**Product**
- A floor-standing six-axis robot arm for handling work, with its controller in a separate cabinet.

**Who needs it and why**
- A firm that rents robots to foundries, packers and machine shops. Units move every few months, get knocked, and are repaired where they stand.

**Performance**
- Payload 50 kg, its centre of gravity up to 100 mm ahead of the tool face and 100 mm off the face's axis.
- Reach 1,956 mm, from the vertical axis to the wrist centre.
- Serves stations all the way round, a full circle.
- First three axes at least 150°/s; the wrist's at least 190, 220 and 320°/s.
- Returns to a point within ±0.2 mm.

**Fits**
- Tool face to ISO 9409-1-100-6-M8.
- Our floor plates: four M16 threads, 476 mm front to back, 358 mm across.
- Base within 700 × 500 mm, without the cabinet's plugs.
- Three-phase 380 V, 8 kVA.
- At most 750 kg, for our one-tonne hoists.

**Hard use**
- Dusty, greasy halls, two shifts.
- No cable or hose may hang outside across a joint.
- Air (8 mm hose) and 12 signals for the tool, available on the arm.
- If control fails, the first three axes must be stopped mechanically at their ends, from full speed with full load.
- Any motor or lead can be changed at the customer's.
- If an axis loses its position, a fitter finds zero again without measuring equipment.

**Volume, cost, maker**
- 300 a year.
- Works cost at most €19,000 without the cabinet.
- The maker is a foundry with a machine shop. It cuts only straight gear teeth and can't grind them, and it can't bore to bearing fits above 100 mm.

---

## What 50 kg at two metres asks of each joint

The arm is 200 mm forward to J2, 750 mm to J3, then 110 mm up and 1,000 mm along to the wrist centre: 200 + 750 + √(1000² + 110²) = 1,956 mm. The tool face stands 190 mm further on. The load's centre is therefore √(290² + 100²) = 307 mm from the wrist centre.

The arm's own weights below are estimates. Motor torque is taken through the gears at 80%.

| Axis | Holds at worst, N m | Motor gives | Reducer rated |
|---|---|---|---|
| J1 | no weight | 24 × 3 × 34.86 × 0.8 = 2,010 | 1,960 |
| J2 | 50 × 9.81 × 2.06 = 1,010, about 2,900 with the arm | 48 × 101 × 0.8 = 3,880 | 3,136 |
| J3 | 50 × 9.81 × 1.31 = 643, about 1,010 with forearm and hand | 12 × 111 × 0.8 = 1,065 | 1,078 |
| J4 | about 165 | 270 | 412 |
| J5 | about 165 | 213 | 412 |
| J6 | 50 × 9.81 × 0.1 = 49 | 154 | 167 |

J2 needs no balancer if the estimated weights hold: its reducer has 8% in hand. J3 is the tight one, with about 55 N m to spare, and that decides the layout.

## Where the drives go

| Choice | Taken | Set aside | Why |
|---|---|---|---|
| Elbow drive | motor and reducer on J3 | both at the shoulder, with a push rod | the rod would save 31 kg × 0.75 m, 230 N m or 8% at J2, but adds a linkage and limits how far the elbow folds |
| Wrist drives | three motors behind the elbow | J5 and J6 motors at the wrist | 2 × 4.5 kg a metre out adds 88 N m, and J3 has 55 |
| Leads | inside, along the joint axes | hose package outside | it would hang across the joints |
| J1 stop | sliding dog | fixed post | a fixed post ends the turn at 168.5° each way |
| Housings | sand castings | die-cast covers | a €30,000 die adds €100 to each of a year's robots |

Reducers are bought cycloidal units with their own main bearings. The three wrist motors are one type, which saves spares and cost.

## A full circle, and an end to it

J1's motor stands beside the axis and drives a 90-tooth gear with 30 teeth, so the reducer's hollow middle is free for leads. A steel guard tube of 60 mm bore keeps them out of the grease.

The stop dog slides 13° either way in a curved track, so the turret turns 180° each way and meets a buffer 1.5° later. Stretched and loaded, the arm has about 550 kg·m²; at 171°/s that is ½ × 550 × 2.98² = 2.4 kJ. The dog's post is mild steel, meant to bend, take up the energy and be renewed. Its foot yields right through at about 2.5 kN m, so it would bend through 2.4/2.5 = 0.96 rad, or 55°, and the lug could ride over it. A 20 mm keeper on eight M10 holds its shoe.

## Leads that twist

The bundles rise through J1. The arm's bundle then runs along the axes of J2 and J3, so these joints twist it without a loop. The leads are rated for 180° a metre:

- J1: 180° over 1 m, with slack under the base's deck
- J2: 105° over 0.67 m, 157° a metre
- J3: 130° over 0.86 m, 151° a metre

That holds if the grips are closed at mid-range and the twist spreads evenly. J1 has no margin.

## Three shafts, one inside the other

A 40 mm hollow shaft drives J4's reducer. Inside it a 25 mm tube drives J5 through bevels, and inside that a 12 mm rod drives J6 through bevels and three spur gears on the left of the wrist. J5's reducer holds the right side of the tilting housing and a 60 mm bearing the left.

The rod turns at 365/6 × 57 = 3,470 rpm. Over its free 0.93 m it would whirl at about 1,700 rpm, taken as simply supported. A bearing in a sleeve halfway halves the span and raises that to about 6,700.

The forearm hangs on J4's main bearings: about 750 N m at rest with the load at its full offset, and an estimated 1,650 when J2 reaches speed in half a second. I choose a unit for 1,850. Just ahead of its screw pockets the forearm is a 94 mm tube with a 72 mm bore. It carries about 530 N m at rest, so 530,000/53,500 mm³ = 10 MPa, or 22 as J2 speeds up, against about 50 in fatigue for A356-T6. The lower arm's box sees about 25 MPa even if J2's full 7,840 N m peak reached mid-arm, a tenth of the iron's yield.

## Seats this shop can cut

Reducer and motor seats above 100 mm are milled round with 0.07 mm of play. They centre the reducers, and one diamond pin per carrier sets only the angle. Friction carries torque: at J3, eight M16 give 8 × 130 kN × 0.12 × 42.5 mm = 5.3 kN m against a 2.7 kN m peak. J5's six M10 have least in hand: 6 × 30 kN × 0.12 × 48 mm = 1.04 kN m against 0.64.

Gear teeth are straight and unground. Each mesh gets 0.15 mm of backlash for runout and centre error, and each bevel a picked shim.

| Pieces | Material | Process, and what it asks |
|---|---|---|
| Base, turret, lower arm, elbow housing | ductile iron | sand-cast, milled; 1° draft, 3 mm stock |
| Forearm, tilting housing, ducts, hoods | aluminium A356 | sand-cast, machined; forearm and housing save weight beyond J3 |
| Motor plate | aluminium 6061-T6 | milled from plate |
| Gears | 16MnCr5 | turned, hobbed or milled, case-hardened, fits ground |
| Shafts, sleeves | C45; J6 rod 100Cr6 | turned or cut to length, seal tracks hardened, fits ground |
| Tool flange | C45 | turned, drilled, blackened |
| Sole cover, connector plate | S235 | laser-cut |
| Dog keeper | S355 | laser-cut, drilled |
| Gaskets | NBR | laser-cut |

Lip seals part the grease rooms from the cable rooms. Those on the fast wrist shafts are FKM.

## Building and repairing it

The turret gets J1's reducer, then goes onto the base with its dog; the guard tube follows from below. J2's reducer, the lower arm and J2's motor come next, then the elbow, J4's shaft and reducer, and the forearm. The long shafts slide in from the front. J5's and J6's wheels and the wrist motors close the rear, and the wrist is built last. Finished leads are drawn in from the motors toward the base before the covers close.

Each joint has a 5 mm notch in both links; a gauge blade in the two finds the right turn of the motor, and its absolute encoder gives the rest. The encoders' cell sits behind a hatch at the back. Because the brakes are in the motors, a joint that carries weight must be held before its motor comes off. Gripper and load go first; what lies beyond J2 or J3 must then hang near its centre of gravity in a sling from the one-tonne hoist that set the robot down.

## Check

| Target | Verdict |
|---|---|
| 50 kg at the stated offset | to be tested: J3 has 5% in hand on estimated weights |
| Reach | met, 1,956 mm |
| Full circle | met by the joint, ±180°; to be tested for J1's leads, which are then at their full rated twist |
| Speeds | met: 171°/s for J1 to J3, then 215, 251 and 365; no motor passes 3,800 rpm |
| ±0.2 mm | to be tested; J1's spur mesh alone allows 0.15/112.5/34.86 × 1,956 = 0.075 mm |
| Tool face, floor threads | met: six M8 on 100 mm; 476 × 358 mm |
| Base | met, 622 × 410 mm |
| 380 V, 8 kVA | missed at peak: motor ratings add up to 16.8 kW, and lifting the stretched, loaded arm at full speed takes 2,900 × 2.98/0.8 = 10.8 kW at J2 alone. The cabinet needs an energy store, or may 8 kVA be a cycle average? The buyer must say |
| 750 kg | to be weighed; estimates run from 600 to 670 kg; its two eyes are rated 700 kg each in straight pull, 500 at 45° |
| Dust, grease and knocks, two shifts | to be tested; the life of gears, bearings and reducers must be worked out first |
| No leads outside across joints | met for the arm's own leads; missed for the tool's air and signals, which run outside from the elbow across J4 to J6. The shafts fill J4's hollow middle, so a question to the buyer: may these two stay outside? |
| Air and signals | met, on the elbow; the user leads them on past the wrist |
| Mechanical stops | J1 open: its post must be resized to keep hold of the lug, and the load on keeper and J4's bearings worked out, then tested; J2 and J3 missed: their buffers stop the loaded arm from about 110°/s, not 171. Each needs a yielding steel seat, so that both together take at least (171/110)² = 2.4 times the energy; what weight and motor add while it yields, the force on the castings and the swing it costs must be worked out |
| Changes on site | motors draw straight out, but to be tested with the arm in its sling; leads missed: the base must be lifted, for their slack is reached from below. It needs a covered hand hole in each side, as one bundle's slack lies to the left and the other's to the right, and its strength there must be worked out |
| Zero without instruments | met for J1 to J3, where one motor turn is at least 7 mm at the notch; to be tested in the wrist, where the notches of J4 and J6 also meet a full turn away. Their motors then stand 0.48 and 0.17 of a turn off, which the controller must check |
| €19,000 | not costed, and must be before release; sand patterns, one wrist motor type and straight teeth serve it |

Three more weak spots stay open. Unground straight teeth will be loud, so their noise must be measured, and they need lapping in pairs by hand. J4's tilt rating must be confirmed with its supplier. Uneven twist in the leads' bends needs a cycling test.

The model below has none of the changes above yet. Its release waits for the buyer's answers, and until the loaded arm has run into its new stops, the bare arm has hung in its sling, and leads have been changed with the base standing.

design.py (build123d, millimetres) builds the pieces and their assembly, and ends with product, the parts list, where each made piece names the folder of its shop programs. Its other words: bodies: what moves as one, the first standing still; joins: how the copies of a body hold; joints: a tree, each at 0 in the pose drawn; stops: copies that meet at the end of a range; couples: gears, screws, belts and cables; followers: pushed along until they touch; cables: drawn only; order: each copy with the way it comes from, and how far; show: about six seconds of the product at work; stands: false if it is held, hung or bolted down; mounted: what a wall, door or bench holds; pushed: stays until it is moved on; yearly: how many are made in a year; spec: the ratings, loads, sizes and flows of such a product; drives: what moves each axis; tools: tool points with their payload. Part 1 of 5:

FILE: design.py
"""Six-axis handling robot for the floor: 50 kg payload, 1956 mm reach."""

import functools
import math
from dataclasses import dataclass, replace

from build123d import *


# ---------------------------------------------------------------- how sizes are written
# Each link has its own axes: x to the front, y to the left, z up. A feature faces one of six ways and lies at a level
# on that axis; its place (a, b) is given on the other two axes, in the order x, y, z.
# An outline is a belt round circles (a, b, radius), anticlockwise; a negative radius is a hollow corner.
FRONT, BACK, LEFT, RIGHT, UP, DOWN = (1, 0, 0), (-1, 0, 0), (0, 1, 0), (0, -1, 0), (0, 0, 1), (0, 0, -1)
DRAFT = 1  # of the sand castings
STOCK = 3  # left on a cast face that is machined
LEAD = 0.5  # lead-in chamfer of seats and shafts
EDGE_BREAK = 0.4  # on the cut edges of castings that are too large to tumble; it isn't drawn
SPOT_DEPTH = 2  # of the cut seat under a screw's head on a cast flange
BACK_SEAT_D, BACK_SEAT_OFFSET = 63, 25  # such a seat behind a flange: its round, and how far that stands out from the screw
PLAY = 0.03  # off the diameter of a spigot or a sliding shaft
SEAT_PLAY = 0.07  # on the diameter of a bought unit's seat, which is too large for the boring head and is milled round
TIGHT = 0.01  # on the diameter: one ring of a bearing is pressed by so much, and the other slides with as much play
BOND_PLAY = 0.02  # on the diameter of a sliding ring that is set in retaining compound
SHIM = 0.5  # picked in steps of 0.1: behind a bevel gear it sets the mesh, and at a circlip it takes up the scatter of the lengths
NOTCH_WIDTH = 5  # of the zero marks
BACKLASH = 0.075  # off each gear's teeth, so that a mesh takes up 0.2 of runout and centre error
MITRE_ROOT = 1.2  # of the module
# size: pitch, clearance hole, head, counterbore, hexagon key (ISO 4762)
METRIC = {3: (0.5, 3.4, 5.5, 6.5, 2.5), 4: (0.7, 4.5, 7, 8, 3), 5: (0.8, 5.5, 8.5, 10, 4), 6: (1, 6.6, 10, 11, 5),
          8: (1.25, 9, 13, 14.5, 6), 10: (1.5, 11, 16, 17.5, 8), 12: (1.75, 13.5, 18, 20, 10), 16: (2, 17.5, 24, 26, 14)}


def axis_of(way):
    return [abs(round(v)) for v in way].index(1)


def opposite(way):
    return tuple(-v for v in way)


def spot(way, level, a=0, b=0):
    place = [a, b]
    place.insert(axis_of(way), level)
    return Vector(*place)


def frame(way, level, a=0, b=0, turn=0):
    """The place of a round piece whose own z points that way."""
    return Plane(spot(way, level, a, b), x_dir=FRONT if axis_of(way) else LEFT, z_dir=way).location * Rot(0, 0, turn)


def polar(radius, angle, about=(0, 0)):
    return about[0] + radius * math.cos(math.radians(angle)), about[1] + radius * math.sin(math.radians(angle))


def ring(circle, count, first=0, about=(0, 0)):
    return tuple(polar(circle / 2, first + 360 * k / count, about) for k in range(count))


def disc(d, about=(0, 0)):
    return ((*about, d / 2),)


def oblong(a0, a1, b0, b1, r):
    return (a1 - r, b0 + r, r), (a1 - r, b1 - r, r), (a0 + r, b1 - r, r), (a0 + r, b0 + r, r)


def grown(outline, by):
    return tuple((a, b, r + by) for a, b, r in outline)


def swung(points, angle, to=(0, 0)):
    """Points, or an outline's circles, turned about their origin, which then moves to another place."""
    return tuple((*polar(b, angle + 90, polar(a, angle, to)), *rest) for a, b, *rest in points)


def steps(z, *lands, inside=False):
    """A turned contour (diameter, z) from z on through lands (diameter, end), with its outer corners chamfered."""
    side, points = -1 if inside else 1, []
    for k, (d, end) in enumerate(lands):
        before, after = (not 0 <= n < len(lands) or side * (d - lands[n][0]) > 3 * LEAD for n in (k - 1, k + 1))
        points += [(d - 2 * side * LEAD, z), (d, z + LEAD)] if before else [(d, z)]
        points += [(d, end - LEAD), (d - 2 * side * LEAD, end)] if after else [(d, end)]
        z = end
    return tuple(points)


def bores(z, *lands):
    return steps(z, *lands, inside=True)


def backward(contour):
    """A turned contour from its other end; an arc's radius stands with the point that it leads to."""
    return [(*a[:2], *b[2:]) for a, b in zip(contour, (*contour[1:], ()))][::-1]


@dataclass(frozen=True)
class Cut:
    """A milled feature that reaches from its floor outward by depth: an open "face", a "pocket", a deep "bore", a "seat" with a fit and a lead-in, or a flange's "back"."""
    name: str
    kind: str
    way: tuple
    floor: float
    outline: tuple
    depth: float = STOCK + 1
    cored: float = 0  # diameter that is already open


def zero_mark(way, floor, start, end, depth=5):
    """A notch. Each joint has one on both its links, and at zero a gauge blade lies in the two."""
    return Cut("zero mark", "pocket", way, floor, (*disc(NOTCH_WIDTH, start), *disc(NOTCH_WIDTH, end)), depth)


@dataclass(frozen=True)
class Screws:
    """A set of screws. Their heads face way; the tapped face is at level, the heads bear grip above it, sunk by sink."""
    name: str
    size: int
    length: float
    way: tuple
    level: float
    points: tuple
    grip: float = 0
    sink: float = 0
    fine: float = 0  # pitch, if not coarse
    port: float = 0  # depth of a grease way under the thread
    relief: tuple = None  # of a diamond pin: the place of the spigot or round pin toward which its head is relieved

    @property
    def pitch(self):
        return self.fine or METRIC[self.size][0]

    @property
    def thread(self):
        return self.length - self.grip + 2 * self.pitch

    @property
    def drilled(self):
        return max(self.port, self.thread + 2 * self.pitch)

    @property
    def seat(self):
        """The level on which the heads bear."""
        return self.level + sum(self.way) * self.grip

    @property
    def mating(self):
        """Dowels, as the other piece takes them."""
        return replace(self, way=opposite(self.way))

    @property
    def places(self):
        return [frame(self.way, self.level, *p) * Pos(0, 0, self.grip) for p in self.points]

    @property
    def copies(self):
        return [f"{self.name}-{k + 1}" for k in range(len(self.points))]

    def within(self, place):
        """The same set on the axes of a piece that stands at place."""
        own = [place.inverse() * frame(self.way, self.level, *p) for p in self.points]
        return replace(self, way=UP if own[0].z_axis.direction.Z > 0 else DOWN, level=round(own[0].position.Z, 6), points=tuple((p.position.X, p.position.Y) for p in own))


def dowels(name, d, length, way, level, *points, relief=None):
    """Pins that stand half in the piece on each side of level."""
    return Screws(name, d, length, way, level, points, grip=-length / 2, relief=relief)


def back_seats(screws, angles):
    """Seats for heads that stand too near a tall wall for a spot-facer. Each runs out through the flange's edge, at its angle."""
    return [Cut("screw seat", "back", screws.way, screws.seat, disc(BACK_SEAT_D, polar(BACK_SEAT_OFFSET, angle, p))) for p, angle in zip(screws.points, angles)]


@dataclass(frozen=True)
class Key:
    """DIN 6885 A key on a shaft along z, on its +x side, with its middle at z."""
    shaft: float
    width: float
    height: float
    length: float
    sunk: float
    z: float

    @property
    def floor(self):
        return self.shaft / 2 - self.sunk

    @property
    def roof(self):
        return self.floor + self.height + 0.3

    @property
    def place(self):
        return Plane((self.floor, 0, self.z), x_dir=UP, z_dir=FRONT).location

    def open_seat(self, shift):
        """Its seat, run out through the shaft's rear end, so that the key slides in from there."""
        return replace(self, length=2 * self.length, z=self.z + shift - self.length / 2)


@dataclass(frozen=True)
class Circlip:
    """DIN 471 on a shaft, DIN 472 in a bore."""
    d: float
    thick: float
    groove: float
    slot: float
    band: float
    lug: float
    eye: float


@dataclass(frozen=True)
class Turned:
    outside: tuple
    inside: tuple = ()
    grooves: tuple = ()  # (circlip, z at which its groove begins)


@dataclass(frozen=True)
class Gear:
    """20 degree involute teeth on a turned blank, one tooth on +x; a set screw (size, z) comes in from +y."""
    module: float
    teeth: int
    span: tuple
    blank: Turned
    key: Key = None
    set_screw: tuple = None


@dataclass(frozen=True)
class Reducer:
    """A cycloidal reducer: z = 0 is the face of its rim that seats; the carrier runs from its rear to its output face."""
    name: str
    ratio: float
    rated: float
    peak: float
    kg: float
    rim: tuple  # diameter, thickness
    spigot: tuple  # diameter, length
    body: tuple  # diameter, end
    carrier: tuple  # diameter, rear, output
    race: float  # outer diameter of the main bearings and the lip seal
    sun: tuple  # the input's diameter, bore, and both ends
    input_bearing: tuple = None  # outer diameter and width of the two ball bearings that carry the input
    mouth: float = 0  # without them: the bore by which the input gear comes in, on its motor's shaft


@dataclass(frozen=True)
class Plug:
    """A round plug. An angled one has an outlet: its length, and its height above the socket."""
    thread: int
    height: float = 32
    outlet: tuple = None


@dataclass(frozen=True)
class Motor:
    """An AC servo motor: z = 0 is its flange, the shaft points to +z."""
    name: str
    kg: float
    square: float
    flange: float
    pilot: float
    circle: float
    screw: int
    length: float
    cap: tuple  # the encoder's diameter and length
    shaft: float  # length
    collar: float  # how far the shaft's shoulder stands out
    key: Key
    plugs: tuple  # for power and brake, and for the encoder
    tail: float = 0  # length of a round terminal housing between body and encoder

    @property
    def back(self):
        return -self.length - self.tail


def spur(module, teeth, span, start, lands, inside, **more):
    """A spur gear; the land with None for its diameter carries the teeth."""
    tip = module * (teeth + 2)
    outside = tuple((tip if d == tip - 2 * LEAD else d, z) for d, z in steps(start, *[(d or tip, end) for d, end in lands]) if d != tip)
    return Gear(module, teeth, span, Turned(outside, bores(start, *inside), more.pop("grooves", ())), **more)


def cone_point(along, above):
    """(diameter, z) on a mitre gear whose apex is the origin: along its pitch cone, and above it."""
    return (along + above) * math.sqrt(2), (above - along) / math.sqrt(2)


def mitre(module, teeth, front, hub, inside=(), grooves=(), **more):
    """A straight mitre gear: its hub, then back cone, tip land and face cone up to the flat front."""
    cone = module * teeth / math.sqrt(2)
    (root_d, root_z), (tip_d, tip_z) = cone_point(cone, -1.6 * module), cone_point(cone, module)
    land = tip_d - 0.6
    rim = (hub[-1][0], root_z), (root_d, root_z), (land, tip_z - 0.3), (land, tip_z * land / tip_d), (tip_d * front / tip_z, front)
    return Gear(module, teeth, (root_z, front), Turned((*hub, *rim), inside, grooves), **more)


def meshed(gear, wheel, toward, wheel_turn=0):
    """How far a gear is turned so that it meshes with a wheel from which it lies toward (a, b)."""
    angle = math.degrees(math.atan2(toward[1], toward[0]))
    return (angle + 180 + (180 + (angle - wheel_turn) * wheel.teeth) / gear.teeth) % (360 / gear.teeth)


def end_screw(motor, name="", pinion=None):
    """The screw in the end of a motor's shaft, which draws washer and pinion, or a reducer's input gear, against its shoulder."""
    grip = END_WASHER + pinion.blank.outside[-1][1] - motor.shaft if pinion else INPUT_GEAR_GRIP
    return Screws(name, 8 if motor.key.shaft > 30 else 6, grip + 15, UP, motor.shaft, ((0, 0),), grip)


def input_gear(motor, unit, seat, hub, shank):
    """A reducer's input gear, measured from its motor's flange like the reducer's seat: keyed hub, hollow shank, and the sun, whose teeth aren't drawn."""
    sun, _, start, end = unit.sun
    _, clear, _, sunk, _ = METRIC[end_screw(motor).size]
    web = motor.shaft + INPUT_GEAR_GRIP
    return Turned(steps(motor.collar, (hub, web), (shank, seat + start), (sun, seat + end)), bores(motor.collar, (motor.key.shaft, motor.shaft + 1), (clear, web), (sunk, seat + end)))


def centres(one, other):
    return one.module * (one.teeth + other.teeth) / 2


# ---------------------------------------------------------------- links and pose
SHOULDER = (200, 550)  # J2, ahead of J1 and above the floor
ARM_LENGTH = 750  # J2 to J3
ELBOW_RISE = 110  # J3 to the J4 line
FOREARM_LENGTH = 1000  # along the J4 line to the wrist centre
HAND_LENGTH = 190  # wrist centre to the tool face
ARM_LEAN, FOREARM_SLOPE = 15, 28
J4_LINE = (0, ELBOW_RISE)
ARM = Pos(SHOULDER[0], 0, SHOULDER[1]) * Rot(0, -ARM_LEAN, 0)
ELBOW = ARM * Pos(0, 0, ARM_LENGTH) * Rot(0, ARM_LEAN - FOREARM_SLOPE, 0)
WRIST = ELBOW * Pos(FOREARM_LENGTH, 0, ELBOW_RISE)

# ---------------------------------------------------------------- bought units
J1_REDUCER = Reducer("hollow cycloidal reducer 200C", 34.86, 1960, 4900, 55.6, (347, 30), (300, 12), (300, 120), (270, -10, 135), 288, (110, 78, -36, 128), (140, 16))
J2_REDUCER = Reducer("cycloidal reducer 320E", 101, 3136, 7840, 44.3, (325, 20), (280, 62), (280, 54), (250, -60, 60), 268, (40, 0, 20, 36), mouth=62)
J3_REDUCER = Reducer("cycloidal reducer 110E", 111, 1078, 2695, 17.4, (244, 15), (200, 13), (200, 57), (176, -11, 62), 190, (27.5, 0, 4, 18), mouth=40)
J4_REDUCER = Reducer("hollow cycloidal reducer C25, main bearings for a tilt of 1850 N m", 59, 412, 1030, 11, (185, 43), (160, 18), (158, 45), (144, -16, 50), 152, (55, 40, -22, 40), (72, 9))
J5_REDUCER = Reducer("cycloidal reducer 40E", 81, 412, 1029, 9.3, (190, 18), (160, 32), (160, 36), (124, 40, -36), 144, (30, 0, -42, 36), (47, 9))
J6_REDUCER = Reducer("cycloidal reducer 20E", 57, 167, 412, 4.7, (142, 30), (114, 26), (112, 32), (98, -24, 36), 106, (20, 0, -25, 28), (32, 7))
CIRCLIP_12, CIRCLIP_40, CIRCLIP_60 = Circlip(12, 1, 11.5, 1.1, 1.8, 3.3, 1.7), Circlip(40, 1.75, 37.5, 1.85, 4.4, 6, 2.5), Circlip(60, 2, 57, 2.15, 5.8, 7.4, 2.5)
BORE_CLIP_28, BORE_CLIP_47 = Circlip(28, 1.2, 29.4, 1.3, 2.9, 4.8, 2), Circlip(47, 1.75, 49.5, 1.85, 4.4, 6.4, 2.5)
BEARINGS = {6801: (12, 21, 5), 6001: (12, 28, 8), 6201: (12, 32, 10), 6005: (25, 47, 12), 6908: (40, 62, 12), 6812: (60, 78, 10)}
# A seat or pilot centres each reducer's carrier, so its one dowel is a diamond pin, which only sets the angle
DIAMOND = (0.7, 1.2)  # the diagonals of its head, as parts of the diameter. The lands are an eighth of that wide, so the hole may lie 0.1 nearer or further
DIAMOND_NECK = 0.6  # between its shank and head: so long, and so much thinner
SHIMS = {12: 18, 15: 21, 40: 50}  # DIN 988: bore, outside
# No power plug fits any encoder socket
POWER_PLUG, LARGE_POWER_PLUG, ENCODER_PLUG = Plug(23, outlet=(36, 20)), Plug(40, 54, (60, 32)), Plug(17, outlet=(36, 20))
WRIST_POWER_PLUG, WRIST_ENCODER_PLUG, USER_PLUG = Plug(16), Plug(12), Plug(12, 26, (26, 18))
# At 171 degrees a second the motors of J1, J2 and J3 turn at 2980, 2880 and 3160 rpm, where their back-EMF is 333, 321 and 306 V of the 380
J1_MOTOR = Motor("AC servo motor 3.8 kW 380 V 13 A, 24 N m, 60 N m peak and 30 at 3000 rpm", 26, 176, 18, 114.3, 200, 12, 235, (110, 62), 55, 13, Key(35, 10, 8, 32, 5, 35), (LARGE_POWER_PLUG, ENCODER_PLUG))
J2_MOTOR = Motor("AC servo motor 7.5 kW 380 V 26 A, 48 N m, 120 N m peak and 60 at 3000 rpm", 37, 176, 18, 114.3, 200, 12, 312, (120, 108), 95, 13, Key(35, 10, 8, 32, 5, 72), (LARGE_POWER_PLUG, ENCODER_PLUG))
J3_MOTOR = Motor("AC servo motor 2.5 kW 380 V 7.5 A, 12 N m, 36 N m peak and 20 at 3000 rpm", 14, 130, 12, 110, 145, 8, 205, (90, 50), 55, 13, Key(22, 6, 6, 32, 3.5, 35), (POWER_PLUG, ENCODER_PLUG))
WRIST_MOTOR = Motor("AC servo motor 1 kW 380 V 2.5 A, 3.2 N m", 4.5, 100, 10, 95, 115, 6, 100, (60, 40), 55, 17, Key(19, 6, 6, 28, 3.5, 36), (WRIST_POWER_PLUG, WRIST_ENCODER_PLUG), 28)
PILOT_HEIGHT = 3  # of every motor
PLUG_THREAD = 8  # length, on every socket
END_WASHER = 4  # thickness of the washer that holds a pinion on its motor
INPUT_GEAR_GRIP = 10  # from a motor shaft's end to the head of the screw in a reducer's input gear
LARGE_END_WASHER, SMALL_END_WASHER = (Turned(steps(0, (d, END_WASHER)), ((METRIC[size][1], 0), (METRIC[size][1], END_WASHER))) for d, size in ((46, 8), (28, 6)))
SEAL_WIDTH, RACE_DEPTH, O_RING, O_RING_Z, GREASE_WAY_D = 6, 6, 2, -6, 7  # in every reducer
LIP_GRIP = 1.5  # by which a seal's free lip is smaller than its shaft
EYE_BOLT = (63, 35, 35)  # DIN 580 M16: ring outside and inside, collar
CLIP_D, CLIP_WIDTH, CLIP_FOOT, CLIP_REACH = 30, 15, 2, 26  # rubber-lined clips for the two bundles; the screw stands beside the loop
GLAND_D, GLAND_LENGTH = 50, 14  # its hole passes a contact module beside the leads that are already in
MOTOR_STRANDS = [(13, (0, -8.3)), (15, (0, 7.3)), (6, (11.5, -1.5)), (6, (-11.5, -1.5))]  # the cables that the gland grips: diameter, place in their bundle
PRESS_RUBBER = 0.3  # on the diameter of a rubber-cased cap or gland
END_CAP_D, END_CAP = 65, (34, 8)  # closes the forearm's head: its place, its width
LARGE_BUFFER, SMALL_BUFFER = (63, 25), (40, 15)  # diameter and height of the hard polyurethane stops: for J2, and for J1 and J3
BUFFER_STUD = Screws("Buffer stud", 8, 10, UP, 0, ((0, 0),))  # of the small one

# ---------------------------------------------------------------- base
FOOT, FOOT_HEIGHT = oblong(-300, 235, -205, 205, 22), 22
FOOT_NOTCHES = [oblong(45, 122, y - 10, y + 10, 6) for y in (-208, 208)]
DRUM_D, BASE_HEIGHT, DRUM_ROOM_D = 398, 228, 362
BASE_BACK = -345
DOG_DECK = 201
BASE_BLOCKS = [  # outline, height
    (oblong(0, 226, -153, 153, 14), 138),  # front block
    (oblong(158, 184, -174, 174, 8), 137),  # front ribs
    (oblong(104, 128, -176, 176, 8), 137),  # side ribs
    (disc(DRUM_D + 6), 136),  # belt
    (oblong(-125, -58, -201, 201, 10), 140),  # side buttresses
    (oblong(-236, -140, -172, 172, 10), 154),  # rear shoulders
    (oblong(BASE_BACK - STOCK, -100, -146, 146, 8), 160),  # connector housing
    (oblong(-338, -100, -136, 136, 36), DOG_DECK + STOCK),  # stop housing
    (oblong(-218, -100, -136, 136, 10), BASE_HEIGHT - 2),  # its shoulder, level with the drum
]
DECK = (65, 101)  # underside and top of the floor that carries J1
UNDER_ROOM_D = 358
FRONT_POCKET, FRONT_POCKET_TOP = oblong(60, 210, -136, 136, 12), 121  # cored from below
FRONT_WEB = oblong(178, 230, -66, 66, 8)
REAR_POCKET, REAR_POCKET_SPAN = oblong(-220, -155, -154, 154, 12), (19, 138)
CONNECTOR_ROOM, CONNECTOR_ROOM_END = oblong(-118, 118, 18, 142, 12), -202
STOP_ROOM, STOP_ROOM_TOP = oblong(-320, -204, -112, 112, 18), 165
CABLE_TUNNEL = oblong(-90, 90, 19, 63, 12)
TURRET_Z = 230
J1_CASE = frame(DOWN, TURRET_Z)
J1_FACE = TURRET_Z - J1_REDUCER.carrier[2]
FLOOR_SCREWS = Screws("Floor screw", 16, 55, UP, 0, tuple((x, y) for x in (-268, 208) for y in (-179, 179)), FOOT_HEIGHT - 2)  # the user's, class 12.9
FLOOR_PINS = dowels("Floor pin", 12, 30, DOWN, 0, (-205, -186), (150, -186))
STOP_LUG, STOP_LUG_WIDTH = oblong(170, 300, 235, 268, 5), 50  # on the turret
STOP_GUSSET = (160, -90, 10), (256, -7, 10), (256, 7, 10), (160, 90, 10)  # spreads the lug into the disc's rim
DOG_RADIUS, DOG_SWING, DOG_HEIGHT = 280, 13, 90  # the dog slides along an arc, so that J1 turns a full 180 degrees each way
DOG_SHOE, SHOE_THICK, POST_FILLET = ((-0.7, -19.5, 30), (-0.7, 19.5, 30), (-129.7, 0, -100)), 20, 1.5  # hollow toward J1
DOG_LEAD, DOG_FLANK, DOG_BUFFER_AT = 11.5, STOP_LUG_WIDTH / 2 + SMALL_BUFFER[1], (277, 70)  # so many degrees ahead of the lug, a buffer lies flat on it
DOG_POST = tuple(c for side in (-1, 1) for c in swung([(DOG_BUFFER_AT[0] + side * x, side * (-DOG_FLANK - 6), 6) for x in (15, -15)], side * DOG_LEAD, (-DOG_RADIUS, 0)))
DOG_BUFFERS = [Pos(-DOG_RADIUS, 0) * Rot(0, 0, side * DOG_LEAD) * frame((0, side, 0), -side * DOG_FLANK, *DOG_BUFFER_AT) for side in (-1, 1)]
TRACK_WIDTH, TRACK_DEPTH, TRACK_SWING = 60.2, SHOE_THICK + 0.5, DOG_SWING + 4
DOG_PLACE = Rot(0, 0, 180 - DOG_SWING) * Pos(DOG_RADIUS, 0, DOG_DECK - TRACK_DEPTH)
KEEPER, KEEPER_THICK, KEEPER_SLOT = oblong(-54, 62, -128, 128, 24), 20, 45
GUARD_D, GUARD_BORE, GUARD_TOP = 70, 60, 312
GUARD_SEAL = (GUARD_D, 90, 10)
GUARD_SEAT = DECK[0] + 3
PLATE_OUTLINE, PLATE_THICK = oblong(-139, 139, 3, 157, 8), 10  # connector plate: thick enough for blind threads, so that no hole passes its gaskets
GASKET_THICK, GASKET_FITTED = 2, 1.6
PLATE_X = BASE_BACK - GASKET_FITTED
J1_CARRIER_SCREWS = Screws("J1 carrier screw", 16, 50, DOWN, J1_FACE, ring(220, 9), 27, 4)
J1_DOWEL = dowels("J1 dowel", 10, 24, UP, J1_FACE, polar(110, 20), relief=(0, 0))
GUARD_SCREWS = Screws("Guard tube screw", 6, 16, DOWN, GUARD_SEAT, ring(86, 4, 45), 6)
KEEPER_SCREWS = Screws("Keeper screw", 10, 40, UP, DOG_DECK, tuple(polar(DOG_RADIUS + r, 180 + a) for r in (-41, 41) for a in (-14, -5, 5, 14)), KEEPER_THICK)
KEEPER_HOLES = KEEPER_SCREWS.within(Pos(-DOG_RADIUS, 0, DOG_DECK))
PLATE_SCREWS = Screws("Connector plate screw", 6, 20, BACK, BASE_BACK, (*((64.5 * k, z) for k in range(-2, 3) for z in (11, 149)), (-129, 80), (129, 80)), PLATE_THICK + GASKET_FITTED)
EARTH_SCREW = Screws("Earth screw", 8, 16, BACK, 4 - DRUM_D / 2, ((0, 84),), 1.6)
# Both bundles are clipped to a block outside the robot; the block is screwed on through the connector opening
CLIP_BLOCK, CLIP_BLOCK_AT = (20, 54, 34), (-208, -39, 70.5)
CLIP_BLOCK_SCREWS = Screws("Clip block screw", 6, 30, BACK, CLIP_BLOCK_AT[0] + CLIP_BLOCK[0] / 2, tuple((CLIP_BLOCK_AT[1] + y, 77) for y in (-15, 15)), CLIP_BLOCK[0])
BASE_CLIP_SCREWS = Screws("Base clip screw", 6, 12, DOWN, CLIP_BLOCK_AT[2] - CLIP_BLOCK[2] / 2, tuple((CLIP_BLOCK_AT[0], y) for y in (-21, -40)), CLIP_FOOT)
J1_DRAIN_AT = (0, 123)  # under the reducer
J1_PLUG = Screws("J1 outlet plug", 10, 8, LEFT, 194, ((0, 80),), fine=1, port=70)
SOLE_COVER, SOLE_COVER_THICK, SOLE_BAND = ((0, 0, 194), (207, -132, 17), (207, 132, 17)), 4, 15  # the gasket is a band along its edge
SOLE_HOLES = [*[polar(SOLE_COVER[0][2] - SOLE_BAND / 2, 180 - 22.5 * (k + 0.5)) for k in range(5)], (124, 162), (214.5, 138), (216.5, 46)]  # of the left half
SOLE_SCREWS = Screws("Sole cover screw", 5, 12, DOWN, 12, tuple((x, side * y) for x, y in SOLE_HOLES for side in (-1, 1)), SOLE_COVER_THICK + GASKET_FITTED)
SOLE_BOSSES, SOLE_BOSS_TOP = [disc(14, p) for p in SOLE_SCREWS.points[:4]], 27  # keep the holes under the cable tunnel blind
J1_MARK = polar(187, 45), polar(200, 45)
BASE_CUTS = [
    Cut("sole", "face", DOWN, 0, oblong(BASE_BACK - 10, 240, -210, 210, 5), cored=230),
    Cut("sole cover recess", "pocket", DOWN, SOLE_SCREWS.level, grown(SOLE_COVER, 1), SOLE_SCREWS.level, 310),
    Cut("guard tube face", "pocket", DOWN, GUARD_SEAT, disc(104), cored=64),
    Cut("guard tube seat", "seat", DOWN, DECK[1] + 1, disc(GUARD_D), DECK[1] + 1 - GUARD_SEAT, 64),
    Cut("drum rim", "face", UP, BASE_HEIGHT, disc(DRUM_D), cored=DRUM_ROOM_D - 4),
    Cut("J1 carrier seat", "seat", UP, J1_FACE, disc(J1_REDUCER.carrier[0] + SEAT_PLAY), DECK[1] - J1_FACE, 64),
    *[Cut("floor screw spot", "pocket", UP, FLOOR_SCREWS.grip, disc(32, p)) for p in FLOOR_SCREWS.points],
    Cut("keeper face", "pocket", UP, DOG_DECK, oblong(-352, -216, -150, 150, 12)),
    Cut("grease drain", "pocket", UP, J1_PLUG.points[0][1] - 5, disc(12, J1_DRAIN_AT), J1_FACE - J1_PLUG.points[0][1] + 5),
    zero_mark(UP, BASE_HEIGHT - 5, *J1_MARK),
    Cut("connector face", "face", BACK, BASE_BACK, oblong(-150, 150, -4, 164, 4)),
    Cut("earth spot", "pocket", BACK, EARTH_SCREW.level, disc(24, EARTH_SCREW.points[0])),
    *[Cut("clip block boss", "pocket", BACK, CLIP_BLOCK_SCREWS.level, disc(24, p)) for p in CLIP_BLOCK_SCREWS.points],
    Cut("outlet spot", "pocket", LEFT, J1_PLUG.level, disc(24, J1_PLUG.points[0]), 8),
]
PLATE = Plane((PLATE_X - PLATE_THICK, 0, 0), x_dir=LEFT, z_dir=FRONT).location
INLETS = [(-64, 44), (64, 44), (64, 114)]  # power for J1 to J3, signals, power for the wrist
INLET_WINDOW, INLET_FLANGE, INLET_HOLES, INLET_HEIGHT = (82, 35), (113, 43, 5), (103, 32), 29  # bulkhead housing to EN 175301-801, size 16B
INLET_MODULES = (-22.5, -7.5, 7.5, 22.5)  # of 34 x 15. No two leads share a module or an insert, so that each unclips and passes every cable way on its own lead
# A module's contacts (x, y, diameter). A phase stands 7 from the next, and 6 from a brake's contact
MOTOR_MODULE = [*[(-2.5, y, 4) for y in (-11, 0, 11)], *[(4.5, y, 1.6) for y in (-5.5, 5.5)]]
J2_MODULES = [(0, y, 6) for y in (-8, 8)], [(0, 8, 6), *[(x, -10, 2.5) for x in (-3, 3)]]
INSERT_Y = 8  # an encoder module holds two screened inserts
ENCODER_MODULE, USER_MODULE = [(*p, 0.8) for y in (-INSERT_Y, INSERT_Y) for p in ring(6, 8, 0, (0, y))], [(x, 5 * k - 12.5, 1.6) for x in (-2.5, 2.5) for k in range(6)]
POWER_CONTACTS, SIGNAL_CONTACTS, WRIST_CONTACTS = [MOTOR_MODULE, *J2_MODULES, MOTOR_MODULE], [*[ENCODER_MODULE] * 3, USER_MODULE], [MOTOR_MODULE] * 3
INLET_SCREWS = Screws("Inlet screw", 4, 12, DOWN, 0, tuple((x + a * INLET_HOLES[0] / 2, y + b * INLET_HOLES[1] / 2) for x, y in INLETS for a in (-1, 1) for b in (-1, 1)), INLET_FLANGE[2] + GASKET_FITTED)
# the cell's holder is on the back of a hatch, which comes off from outside
HATCH_AT, HATCH, HATCH_WINDOW = (-58, 106), oblong(-63, 63, -36, 36, 6), oblong(-47, 47, -22, 22, 4)
HATCH_PLACE = PLATE * Pos(*HATCH_AT, -PLATE_THICK - GASKET_FITTED)
HATCH_SCREWS = Screws("Hatch screw", 4, 16, DOWN, 0, tuple((HATCH_AT[0] + x, HATCH_AT[1] + y) for x in (-55, 55) for y in (-24, 24)), PLATE_THICK + GASKET_FITTED)
PLATE_HOLES, HATCH_HOLES = PLATE_SCREWS.within(PLATE), HATCH_SCREWS.within(PLATE.inverse() * HATCH_PLACE)
BATTERY_BOX, BATTERY_EARS, CELL = (69, 38, 24), 79, (34, 61.5)
BATTERY_SCREWS = Screws("Battery box screw", 4, 8, UP, PLATE_THICK, ring(BATTERY_EARS, 2), 3)
BOARD_AT, BOARD, BOARD_HOLES, STANDOFF_HEIGHT = (0, 56), (56, 50, 1.6), [(x, y) for x in (-15, 15) for y in (-20, 20)], 10
BOARD_HOLE_D, INLET_INSERT, AIR_INLET_HOLE_D = 3.2, 13, 12.5
ENCODER_SOCKETS, ENCODER_PITCH = [(8 * k - 20, -8) for k in range(6)], 2.5  # JST XH; each encoder lead has a tail to a socket of its own
CELL_SOCKET, CELL_PITCH = (-22, 10), 2  # JST PH: the cell's plug mates with no encoder socket, so it can't get round fuse and diode
BOARD_SCREWS = Screws("Board screw", 3, 6, UP, PLATE_THICK + STANDOFF_HEIGHT, tuple((BOARD_AT[0] + x, BOARD_AT[1] + y) for x, y in BOARD_HOLES), BOARD[2])
STANDOFFS = Screws("Standoff", 3, 4, UP, PLATE_THICK, BOARD_SCREWS.points)
GUARD_LENGTH = GUARD_TOP - GUARD_SEAT
# A cone of 16 degrees leads the tube into its seal, and both mouths are rounded for the cables
GUARD_FIT_D, GUARD_TRACK = GUARD_D - 3 * PLAY, (GUARD_LENGTH - 25, GUARD_LENGTH - 7)
GUARD_TUBE = Turned((*steps(-GUARD_SCREWS.grip, (100, 0)), (GUARD_FIT_D, 0), (GUARD_FIT_D, GUARD_TRACK[1]), (GUARD_D - 4, GUARD_LENGTH)),
                    ((GUARD_BORE + 10, -GUARD_SCREWS.grip), (GUARD_BORE, 5 - GUARD_SCREWS.grip, 5), (GUARD_BORE, GUARD_LENGTH - 2.5), (GUARD_BORE + 5, GUARD_LENGTH, 2.5)))

# ---------------------------------------------------------------- turret
TURRET_DISC = [(0, TURRET_Z - STOCK), (197, TURRET_Z - STOCK), (197, 260), (190, 267), (142, 272), (132, 308), (0, 318)]  # radius, z
J2_SEAT, J2_MOTOR_Y, CRADLE_Y, EAR_Z = -155, -55, 42, 625
BARREL_D, CRADLE_ROOM_D = 335, 290
COLUMN, COLUMN_SIDES = oblong(20, 180, 250, 402, 30), (-125, 100)
HAUNCH, HAUNCH_SIDES = oblong(26, 172, 380, 560, 16), (-104, 30)
BARREL_BLEND, BARREL_BLEND_SIDES = ((174, 290, 7), (296, 284, -112), (258, 404, 7), (174, 404, 7)), (-96, 26)
DUCT_Y = -280
DUCT_BOSS, DUCT_BOSS_END = oblong(-88, 36, 281, 404, 16), 33
EAR_WIDTH = 34
FRONT_EAR = ((428, 580, 8), (428, EAR_Z + STOCK - 8, 8), (320, EAR_Z + STOCK - 8, 8), (330, 530, 8), (385, 552, -20))
REAR_EAR = ((60, 300, 8), (60, EAR_Z + STOCK - 8, 8), (-209, EAR_Z + STOCK - 8, 8), (-203, 584, 14), (-170, 490, -40), (-118, 300, 8))
EYES = Screws("Lifting eye", 16, 27, UP, EAR_Z, ((-188, 0), (386, 0)))
ZERO_LUG, ZERO_LUG_SIDES = ((303, 660, 6), (303, 725, 6), (268, 718, 6), (250, 680, 6)), (-104, -62)
J1_MOTOR_Z = 318
CENTRE_GEAR = spur(2.5, 90, (0, 25), 0, [(None, 25)], [(J1_REDUCER.sun[0], 4), (J1_REDUCER.sun[1], 25)])
J1_PINION = spur(2.5, 30, (29, 56), J1_MOTOR.collar, [(56, 29), (None, 56)], [(35, 56)], key=J1_MOTOR.key)
J1_MOTOR_AT = polar(centres(CENTRE_GEAR, J1_PINION), 120)
J1_MOTOR_PAD = tuple((J1_MOTOR_AT[0] + x, z, 12) for x, z in ((35, 243), (83, 292), (83, 313), (-83, 313), (-83, 292), (-35, 243)))
J1_MOTOR_PAD_END = J1_MOTOR_AT[1] + 91
DOG_SWEEP_D, DOG_SWEEP_TOP = 510, 276  # the pad is cut back to pass the stop dog
GEAR_ROOM_D, GEAR_ROOM_TOP = 244, 291
CABLE_ROOM, CABLE_ROOM_END = oblong(-56, 4, 313, 388, 12), 20
COLUMN_ROOM, COLUMN_ROOM_SIDES = oblong(36, 164, 314, 372, 16), (-108, 86)
HAUNCH_ROOM, HAUNCH_ROOM_SIDES = ((52, 360, 12), (140, 360, 12), (50, 456, 10)), (-90, 16)
CROSS_ROOM = oblong(-42, 21, 312, 371, 12)  # joins the two
WIDE_ROOM, WIDE_ROOM_SIDES = oblong(-72, 20, 298, 387, 12), (-250, -150)
MOTOR_CABLE_HOLE, GLAND_Y = (118, 345), COLUMN_SIDES[1] - 2
HARNESS_AT, GROMMET, GROMMET_THICK, GROMMET_FITTED, GROMMET_HOLE_D = (-26, 350.5), grown(CABLE_ROOM, 4), 10, 8.8, 29  # holds the arm's bundle between J1 and J2
J1_INPUT_TOP = TURRET_Z - J1_REDUCER.sun[2]
CENTRE_GEAR_PLACE = frame(UP, J1_INPUT_TOP - 4)
J2_CASE = frame(RIGHT, J2_SEAT, *SHOULDER)
J2_INPUT_GEAR = input_gear(J2_MOTOR, J2_REDUCER, J2_MOTOR_Y - J2_SEAT, 55, 30)  # rides on the motor's shaft alone
J1_CASE_SCREWS = Screws("J1 case screw", 12, 50, DOWN, TURRET_Z, ring(324, 16, 120)[1:], J1_REDUCER.rim[1])  # none under the pinion
CENTRE_GEAR_SCREWS = Screws("Centre gear screw", 6, 25, UP, J1_INPUT_TOP, ring(95, 6), 14, 7)
J1_MOTOR_SCREWS = Screws("J1 motor screw", 12, 30, UP, J1_MOTOR_Z, ring(J1_MOTOR.circle, 4, 45, J1_MOTOR_AT), J1_MOTOR.flange)  # short, so that the hole over the gear room stays blind
J2_CASE_SCREWS = Screws("J2 case screw", 10, 40, RIGHT, J2_SEAT, ring(300, 16, 0, SHOULDER), J2_REDUCER.rim[1])
J2_MOTOR_SCREWS = Screws("J2 motor screw", 12, 35, LEFT, J2_MOTOR_Y, ring(J2_MOTOR.circle, 4, 45, SHOULDER), J2_MOTOR.flange)
DUCT_SCREWS = Screws("Duct screw", 8, 25, RIGHT, DUCT_Y, tuple((x, z) for x in (-72, 20) for z in (304, 352)), 12 - SPOT_DEPTH)
J2_REAR_BUFFER = Screws("J2 rear buffer", 12, 14, UP, 417, ((-49, -190),))  # meets the arm's rear flank
J2_REAR_STOP, J2_REAR_STOP_END = oblong(-86, -12, 380, J2_REAR_BUFFER.level + 6, 7), -228
J2_FRONT_BUFFER = replace(J2_REAR_BUFFER, name="J2 front buffer", way=FRONT, level=251, points=((-138, 354),))  # under the barrel; meets the arm's lug
J2_FRONT_STOP = [(((J2_FRONT_BUFFER.level - 3, y + 3, 3), (J2_FRONT_BUFFER.level - 3, -91, 3), (rear, -108, 12), (226, y + 20, 20)), span)
                 for y, rear, span in ((-171, 120, (322, 378)), (-152, 160, (370, 400)))]  # bracket and web, which run out into the column
J2_STRIKE = 121.5  # degrees from upright at which the lug lies on that buffer
J2_MARK_X = 94  # ahead of J2, in the turret's lug and the arm's
J1_NIPPLE = Screws("J1 nipple", 10, 5.5, UP, 307, ((-106, -48),), fine=1, port=24)
J2_NIPPLE = Screws("J2 nipple", 10, 5.5, LEFT, J2_MOTOR_Y, (polar(108, 270, SHOULDER),), fine=1, port=40)
TURRET_CUTS = [
    Cut("J1 case face", "face", DOWN, TURRET_Z, disc(400), cored=292),
    Cut("J1 case seat", "seat", DOWN, TURRET_Z + 14, disc(J1_REDUCER.spigot[0] + SEAT_PLAY), 14, 292),
    Cut("lip seal seat", "seat", DOWN, GEAR_ROOM_TOP + GUARD_SEAL[2] + 1, disc(GUARD_SEAL[1]), GUARD_SEAL[2] + 1, 76),
    zero_mark(DOWN, TURRET_Z + 5, *J1_MARK),
    Cut("J2 case face", "face", RIGHT, J2_SEAT, disc(BARREL_D + 4, SHOULDER), cored=270),
    Cut("J2 case seat", "seat", RIGHT, J2_SEAT + 64, disc(J2_REDUCER.spigot[0] + SEAT_PLAY, SHOULDER), 64, 272),
    Cut("duct face", "face", RIGHT, DUCT_Y, DUCT_BOSS),
    Cut("grommet recess", "pocket", RIGHT, DUCT_Y + GROMMET_FITTED, GROMMET, GROMMET_FITTED, 56),
    Cut("J2 motor face", "pocket", LEFT, J2_MOTOR_Y, disc(250, SHOULDER), cored=108),
    Cut("J2 motor pilot", "seat", RIGHT, J2_MOTOR_Y + STOCK + 1, disc(J2_MOTOR.pilot + SEAT_PLAY, SHOULDER), 40, 108),  # cut in one holding with the reducer's seat
    Cut("J2 motor pilot's mouth", "seat", LEFT, J2_MOTOR_Y - LEAD, disc(J2_MOTOR.pilot + SEAT_PLAY, SHOULDER), LEAD, 108),
    Cut("gland spot", "pocket", LEFT, GLAND_Y, disc(GLAND_D + 8, MOTOR_CABLE_HOLE)),
    Cut("gland hole", "pocket", LEFT, GLAND_Y - 20, disc(GLAND_D, MOTOR_CABLE_HOLE), 20),
    Cut("J1 motor face", "pocket", UP, J1_MOTOR_Z, oblong(J1_MOTOR_AT[0] - 110, J1_MOTOR_AT[0] + 92, J1_MOTOR_AT[1] - 92, J1_MOTOR_AT[1] + 106, 11), 8, 84),
    Cut("J1 motor pilot", "seat", UP, J1_MOTOR_Z - 5, disc(J1_MOTOR.pilot + SEAT_PLAY, J1_MOTOR_AT), 5, 84),
    Cut("nipple spot", "pocket", UP, J1_NIPPLE.level, disc(24, J1_NIPPLE.points[0]), 5),
    Cut("rear buffer spot", "pocket", UP, J2_REAR_BUFFER.level, disc(LARGE_BUFFER[0] + 8, J2_REAR_BUFFER.points[0]), 5),
    *[Cut("lifting eye seat", "pocket", UP, EAR_Z, disc(60, p)) for p in EYES.points],
    zero_mark(UP, 724, *[(SHOULDER[0] + J2_MARK_X, y) for y in (-108, -80)], 7),
]
PINION_ROOM_D, PINION_ROOM_FLOOR = 88, 241

# ---------------------------------------------------------------- shoulder duct
DUCT_BEAM = ((-4, 314, 14), (26, 368, -16), (*SHOULDER, 58), (-40, 437, 22), (-48, 314, 14))
DUCT_SIDES, DUCT_PARTING, COVER_WALL = (-432, -380), -390, 6
DUCT_LEG = oblong(-62, 10, 300, 394, 14)
DUCT_FLANGE = oblong(-83, 31, 286, 399, 11)
DUCT_RING_D, DUCT_RING_SIDES, DUCT_MOUTH_D = 152, (-402, -349), 100
DUCT_CUTS = [Cut("flange face", "face", LEFT, DUCT_Y, grown(DUCT_FLANGE, 3)), *[Cut("screw spot", "pocket", RIGHT, DUCT_SCREWS.seat, disc(16, p), SPOT_DEPTH) for p in DUCT_SCREWS.points]]

# ---------------------------------------------------------------- lower arm: origin on J2, z toward J3
ARM_PARTING, ARM_WALL, ARM_INNER = -190, 10, -112
ARM_ROWS = [(z, outer, ARM_INNER, -half, half, 24) for z, half, outer in [
    (60, 110, -256), (160, 103, -262), (280, 100, -265), (400, 99, -267), (520, 100, -263), (625, 103, -259), (690, 88, -258), (750, 68, -258)]]
ELBOW_AT = (0, ARM_LENGTH)
SHOULDER_HUB_D, SHOULDER_HUB_SIDES = 335, (-228, -177)
SHOULDER_RIM_D, SHOULDER_RIM_Y, RECESS_D, RECESS_Y = 324, -264, 270, -237
ELBOW_HUB_D, ELBOW_HUB_SIDES = 246, (-212, -160)
NECK_BOSS_D, NECK_Y = 146, -260
ARM_ROOM_SPAN, ARM_CHANNEL, ARM_CHANNEL_SIDES = (186, 610), oblong(-48, 48, 560, ARM_LENGTH, 12), (-248, -215)
ARM_WINDOW = oblong(-44, 44, 190, 290, 24)
TONGUE_Y = -268
TONGUE_FLANGE, TONGUE_FLANGE_THICK = oblong(-84, 84, 142, 322, 18), 8
TONGUE_ROWS = [(z, TONGUE_Y - high, TONGUE_Y + 40, -half, half, 20) for z, half, high in [(0, 57, 72), (75, 57, 70), (150, 58, 58), (225, 58, 40), (305, 57, 14)]]
TONGUE_BOSS_D, TONGUE_END = 124, -346
TONGUE_BEAD, TONGUE_BEAD_SIDES = ((8, 202, 7), (32, 202, 7)), (-306, -318)
ARM_LUG_Y, J3_PAD_X, FRONT_PAD_X, REAR_PAD_X = -106, 104, 116, -118
J2_LUG_FACE = J2_FRONT_BUFFER.level + LARGE_BUFFER[1] - SHOULDER[0]
ARM_LUGS = [  # outline, sides
    ((*swung([(J2_LUG_FACE + 6, -z, 6) for z in (168, 208)], J2_STRIKE), (122, 196, 6), (86, 196, 6), (86, 160, 6)), (-200, ARM_LUG_Y)),  # J2's forward stop and zero mark
    (((108, 190, 8), (82, 258, 28), (84, 312, 8), (60, 312, 8), (60, 190, 8)), (-198, -116)),  # the swelling behind that lug
    (oblong(80, J3_PAD_X + 1, 592, 646, 4), (-200, -113)),  # the J3 buffers land on these two
    (oblong(-J3_PAD_X - 1, -80, 592, 646, 4), (-200, -113)),
    (oblong(80, FRONT_PAD_X, 528, 562, 8), (-200, -120)),  # front pad
    (oblong(REAR_PAD_X, -80, 590, 650, 8), (-246, -170)),  # rear pad
]
J2_CARRIER = frame(RIGHT, J2_SEAT)
J2_FACE = J2_SEAT - J2_REDUCER.carrier[2]
J3_SEAT = -131
J3_CARRIER = frame(RIGHT, J3_SEAT, *ELBOW_AT)
J3_FACE = J3_SEAT - J3_REDUCER.carrier[2]
SCREW_GROUPS = (30, 150, 270)
J2_OUTER_SCREWS = Screws("J2 outer screw", 12, 40, RIGHT, J2_FACE, tuple(polar(111, a + 12 * k) for a in SCREW_GROUPS for k in range(-2, 3)), J2_FACE - RECESS_Y)
J2_INNER_SCREWS = Screws("J2 inner screw", 16, 45, RIGHT, J2_FACE, tuple(polar(86, a + k) for a in SCREW_GROUPS for k in (-10, 10)), J2_FACE - RECESS_Y)
J2_DOWEL = dowels("J2 dowel", 10, 20, LEFT, J2_FACE, polar(105, 90), relief=(0, 0))
J3_CARRIER_SCREWS = Screws("J3 carrier screw", 16, 35, RIGHT, J3_FACE, ring(85, 9, 270, ELBOW_AT)[1:], 12, 11)
J3_DOWEL = dowels("J3 dowel", 12, 24, LEFT, J3_FACE, polar(70, 0, ELBOW_AT), relief=ELBOW_AT)
J2_PLUG = Screws("J2 outlet plug", 10, 8, RIGHT, RECESS_Y, (polar(95, 210),), fine=1, port=29)
J3_PLUG = Screws("J3 outlet plug", 10, 8, RIGHT, ELBOW_HUB_SIDES[0] + 2, (polar(81, 135, ELBOW_AT),), fine=1, port=18)
TONGUE_SCREWS = Screws("Cable cover screw", 6, 16, RIGHT, TONGUE_Y, tuple((x, z) for x in (-71, 71) for z in (162, 302)), 6, 3)
NECK_SCREWS = Screws("Neck screw", 5, 12, RIGHT, NECK_Y, ring(128, 4, 45, ELBOW_AT), 3, 5)

ARM_CLIP_SCREW = Screws("Arm clip screw", 6, 12, RIGHT, TONGUE_Y, ((CLIP_REACH, 165),), CLIP_FOOT)
ARM_EARTH_SCREW = replace(EARTH_SCREW, name="Arm earth screw", way=RIGHT, level=TONGUE_Y, points=((-34, 165),))
NECK_PLACE = frame(RIGHT, NECK_Y, *ELBOW_AT)
NECK = Turned(steps(-4, (112 - 5 * PLAY, 0), (143, 8), (90, 78)), bores(-4, (78, 78)))
TONGUE_CUTS = [Cut("joint face", "face", LEFT, TONGUE_Y, oblong(-90, 90, -70, 330, 10))]
ARM_CUTS = [
    Cut("J2 skirt", "pocket", LEFT, -189, disc(320), 13, 280),
    Cut("J2 carrier seat", "seat", LEFT, J2_FACE, disc(J2_REDUCER.carrier[0] + SEAT_PLAY), 4),
    Cut("J3 carrier seat", "seat", LEFT, J3_FACE, disc(J3_REDUCER.carrier[0] + SEAT_PLAY, ELBOW_AT), 3),
    zero_mark(LEFT, ARM_LUG_Y - 5, (J2_MARK_X, 168), (J2_MARK_X, 205)),
    zero_mark(LEFT, ARM_INNER - 4, (0, 606), (0, 625)),  # J3
    Cut("screw recess", "pocket", RIGHT, RECESS_Y, disc(RECESS_D - 16)),
    Cut("cable cover face", "face", RIGHT, TONGUE_Y, grown(TONGUE_FLANGE, 4)),
    Cut("neck face", "face", RIGHT, NECK_Y, disc(NECK_BOSS_D + 4, ELBOW_AT), cored=100),
    Cut("neck seat", "seat", RIGHT, ARM_CHANNEL_SIDES[1], disc(112, ELBOW_AT), ARM_CHANNEL_SIDES[1] - NECK_Y, 104),
    Cut("outlet spot", "pocket", RIGHT, J3_PLUG.level, disc(15, J3_PLUG.points[0]), 3),
]

# ---------------------------------------------------------------- elbow: origin on J3, x along the forearm
GEARCASE_X, J4_SEAT, ELBOW_SIDES, ELBOW_WALL = -80, 255, (-108, 115), 12
ELBOW_ROWS = [(GEARCASE_X - STOCK, -106, 114, -3, 223, 20), (20, -106, 114, -3, 223, 24), (110, -103, 110, 1, 222, 42), (170, -100, 100, 8, 216, 72), (225, -95, 95, 15, 205, 86)]
NOSE_D, NOSE_START = 200, 190
NOSE_WALL, NOSE_SEAL = (215, 229), (40, 62, 8)  # they part the J4 reducer's grease from the cables
J3_BARREL_D = 249
J3_HOOD = ((28, -41, 75), (52, 28, 50), (-58, 58, 20), (-40, -79, 38))  # also the housing's section under it
J3_HOOD_END, HOOD_WALL = 336, 5
J3_RIB_ANGLES, J3_RIB_END = (-8, -36), J3_HOOD_END - 14
J3_HOOD_RIBS = [swung(((60, 0, 18), (73, 0, 8)), angle, J3_HOOD[0][:2]) for angle in J3_RIB_ANGLES]
J3_RIB_HOLLOWS = [swung(((60, 0, 13), (69, 0, 6)), angle, J3_HOOD[0][:2]) for angle in J3_RIB_ANGLES]  # they keep the wall even
J3_MOTOR_Y = 65
J3_INPUT_GEAR = input_gear(J3_MOTOR, J3_REDUCER, J3_MOTOR_Y - J3_SEAT, 36, 20)  # rides on the motor's shaft alone; the planets' backlash takes up the offset of the two seats
J3_MOTOR_ROOM = oblong(-69, 69, -69, 69, 14)
J3_ROOM, J3_ROOM_END = ((20, -36, 54), (62, 10, 12), (-52, 10, 12), (-28, -50, 37)), 43
ELBOW_RIB, ELBOW_RIB_SIDES = oblong(70, 132, -80, 40, 10), (-34, 20)
BRIDGE_REACH, BRIDGE_ANGLE = 250, 42.5
BRIDGE_AT = polar(BRIDGE_REACH, BRIDGE_ANGLE)
BRIDGE_FLANGE_D, BRIDGE_TUBE_D, BRIDGE_CIRCLE, BRIDGE_SCREW_ANGLES = 112, 74, 94, (-85, 0, 85)
# The stop block is a wedge that points at J3, so that each buffer lands square on its pad; its foot is let into the housing
STOP_SLANT, STOP_HEIGHT, STOP_SUNK, STOP_ROUND = 48.5, 52, 6, 6.5
STOP_AT = polar((J3_PAD_X + SMALL_BUFFER[1]) / math.sin(math.radians(STOP_SLANT)), BRIDGE_ANGLE)  # where its flanks would meet
STOP_PLACE = frame(RIGHT, ELBOW_SIDES[0] + STOP_SUNK, *STOP_AT, turn=BRIDGE_ANGLE)
STOP_CORNER, STOP_BACK = polar(STOP_ROUND, STOP_SLANT - 90, polar(46, STOP_SLANT)), 48
STOP_OUTLINE = tuple((x, side * STOP_CORNER[1], STOP_ROUND) for x, side in (
    (STOP_ROUND / math.sin(math.radians(STOP_SLANT)), 0), (STOP_CORNER[0], -1), (STOP_BACK - STOP_ROUND, -1), (STOP_BACK - STOP_ROUND, 1), (STOP_CORNER[0], 1)))
STOP_SEAT = grown(swung(STOP_OUTLINE, BRIDGE_ANGLE, STOP_AT), PLAY)
STOP_PAD = grown(STOP_SEAT, 12)
STOP_SCREWS = Screws("Stop block screw", 12, 60, RIGHT, ELBOW_SIDES[0] + STOP_SUNK, swung(((36, -23), (36, 23)), BRIDGE_ANGLE, STOP_AT), 42, STOP_HEIGHT - 42)
J3_BUFFERS = [Rot(0, 0, side * STOP_SLANT) * frame((0, side, 0), 0, 25, 30) for side in (-1, 1)]
BRIDGE_FLAT = 40  # the bridge's flange is cut back beside the block
# The wrist's spur pairs lie in three planes, J6 hindmost. Wheels are measured from the gearcase's face, pinions from their motor's flange
J6_ROD_D, J5_TUBE_D, J5_TUBE_BORE, J4_SHAFT_D = 12, 25, 15.4, 40
J6_REAR_KEY, J5_REAR_KEY, J4_REAR_KEY = Key(J6_ROD_D, 4, 4, 10, 2.5, 13.5), Key(J5_TUBE_D, 5, 5, 12, 3, 42.5), Key(J4_SHAFT_D, 6, 6, 20, 3.5, 82)
# Each wheel is held on its own shaft: the J5 wheel by a set screw, against its tube's end, and the J6 wheel between two circlips, with a shim.
# Both shafts slide in their rear bearings, and the wheels stand 1.5 and more clear of these, for the scatter of the long lengths and for the warm forearm's growth.
J5_TUBE_START, J6_HUB = 37.5, (8, 24)
J6_WHEEL = spur(1.5, 38, (4, 16), 4, [(None, 16), (26, J6_HUB[1])], [(24, J6_HUB[0]), (J6_ROD_D, J6_HUB[1])], key=J6_REAR_KEY)
J5_WHEEL = spur(1.5, 47, (28, 40), 28, [(None, 40), (42, 51.5)], [(28 - TIGHT, 36), (20, J5_TUBE_START), (J5_TUBE_D, 51.5)], key=J5_REAR_KEY, set_screw=(5, 46))
J4_WHEEL = spur(1.5, 59, (53, 68), 53, [(None, 68), (60, 93), (45, 95)], [(47 - TIGHT, 65), (J4_SHAFT_D + 2 * TIGHT, 95)], key=J4_REAR_KEY, set_screw=(5, 82))  # its keyway cuts clean through the collar at the bearing
J6_PINION = spur(1.5, 36, (17, 31), WRIST_MOTOR.collar, [(None, 31), (32, 56)], [(19, 56)], key=WRIST_MOTOR.key)
J5_PINION = spur(1.5, 45, (41, 56), WRIST_MOTOR.collar, [(32, 41), (None, 56)], [(19, 56)], key=WRIST_MOTOR.key)
J4_PINION = spur(1.5, 33, (66, 86), WRIST_MOTOR.collar, [(32, 66), (None, 86)], [(19, 86)], key=WRIST_MOTOR.key)
J4_MOTOR_AT, J5_MOTOR_AT, J6_MOTOR_AT = (polar(centres(*pair), angle, J4_LINE) for *pair, angle in ((J4_WHEEL, J4_PINION, 228), (J5_WHEEL, J5_PINION, 132), (J6_WHEEL, J6_PINION, 0)))
WRIST_DRIVES = [(J4_MOTOR_AT, J4_PINION, J4_WHEEL), (J5_MOTOR_AT, J5_PINION, J5_WHEEL), (J6_MOTOR_AT, J6_PINION, J6_WHEEL)]
GEARCASE = frame(FRONT, GEARCASE_X, *J4_LINE)
GEARCASE_ROOM = ((58, 114, 34), (10, 180, 26), (-48, 165, 42), (-46, 59, 29), (5, 70, 28))
PARTITION = (GEARCASE_X + 95, GEARCASE_X + 115)
GEARCASE_SEAL, GEARCASE_SEAL_BOSS = (45, 58, 7), (76, 5)  # ahead of the J4 shaft's bearing it keeps the gearcase's grease from the cables, and the boss is its shoulder
PARTITION_HOLE_D = GEARCASE_SEAL[1] - 2 * STOCK
CABLE_WAY_AT, CABLE_WAY_D = (78, 188), 44  # past the gears to the wrist motors
J3_CABLE_HOLE, J3_CABLE_SLOT = (84, 24), ((82, 20, 15), (80, 38, 15))  # the slot passes a plug
MOTOR_PLATE_THICK = 14
MOTOR_X = GEARCASE_X - MOTOR_PLATE_THICK
REAR_HOOD, REAR_HOOD_END, REAR_HOOD_ROUNDS = (-106, 115, -2, 222), -290, (72, 26, 19)  # y and z at its mouth; radii at top, bottom and sides
MOTOR_PLATE = grown(oblong(*REAR_HOOD, REAR_HOOD_ROUNDS[2]), -4.6)
J3_CASE = frame(RIGHT, J3_SEAT)
J4_CASE = frame(FRONT, J4_SEAT, *J4_LINE)
J3_CASE_SCREWS = Screws("J3 case screw", 10, 30, RIGHT, J3_SEAT, ring(222, 12, 15), J3_REDUCER.rim[1])
J3_MOTOR_SCREWS = Screws("J3 motor screw", 8, 25, LEFT, J3_MOTOR_Y, ring(J3_MOTOR.circle, 4, 45), J3_MOTOR.flange)
J3_HOOD_SCREWS = Screws("J3 hood screw", 6, 18, LEFT, ELBOW_SIDES[1], ((-40, 88), (50, 88), (-34, -126), (26, -126)), 10 - SPOT_DEPTH)
J3_HOOD_LUGS = [((x, z, 11), (x, z - math.copysign(26, z), 22)) for x, z in J3_HOOD_SCREWS.points]
J3_HOOD_SEATS = back_seats(J3_HOOD_SCREWS, [math.copysign(90, z) for _, z in J3_HOOD_SCREWS.points])
J4_CASE_SCREWS = Screws("J4 case screw", 6, 50, FRONT, J4_SEAT, ring(172, 12, 15, J4_LINE), 36, 7)
MOTOR_PLATE_SCREWS = Screws("Motor plate screw", 6, 16, BACK, GEARCASE_X, ((-93, 110), (42, 207), (101, 163), (16, 14), (52, 32)), 7, 7)
MOTOR_PLATE_DOWEL = dowels("Motor plate dowel", 6, 16, BACK, GEARCASE_X, (32, 18))
MOTOR_PLATE_DIAMOND = replace(MOTOR_PLATE_DOWEL, name="Motor plate diamond pin", points=((46, 190),), relief=MOTOR_PLATE_DOWEL.points[0])
MOTOR_PLATE_DOWELS = [MOTOR_PLATE_DOWEL, MOTOR_PLATE_DIAMOND]
WRIST_MOTOR_SCREWS = Screws("Wrist motor screw", 6, 18, BACK, MOTOR_X, tuple(p for at, _, _ in WRIST_DRIVES for p in ring(WRIST_MOTOR.circle, 4, 45, at)), WRIST_MOTOR.flange)
REAR_HOOD_SCREWS = [Screws(f"{name} hood screw", 5, 12, way, level - 4.6 * way[2], tuple((GEARCASE_X - 7, y) for y in ys), 3.6, 2)
                    for name, way, level, ys in (("Upper", UP, REAR_HOOD[3], (20, 57)), ("Lower", DOWN, REAR_HOOD[2], (46, 86)))]
BRIDGE_SCREWS = Screws("Bridge screw", 6, 18, RIGHT, ELBOW_SIDES[0], tuple(polar(BRIDGE_CIRCLE / 2, BRIDGE_ANGLE + a, BRIDGE_AT) for a in BRIDGE_SCREW_ANGLES), 10 - SPOT_DEPTH)
GEARCASE_NIPPLE = Screws("Gearcase nipple", 10, 5.5, UP, 220, ((GEARCASE_X + J5_WHEEL.set_screw[1], 0),), fine=1, port=18)  # a key reaches the J5 wheel's set screw through its hole
GEARCASE_PLUG = Screws("Gearcase outlet plug", 10, 8, BACK, MOTOR_X, ((14, 51),), fine=1, port=15)  # low in the motor plate
J3_NIPPLE = Screws("J3 nipple", 10, 5.5, DOWN, -120, ((0, -70),), fine=1, port=42)
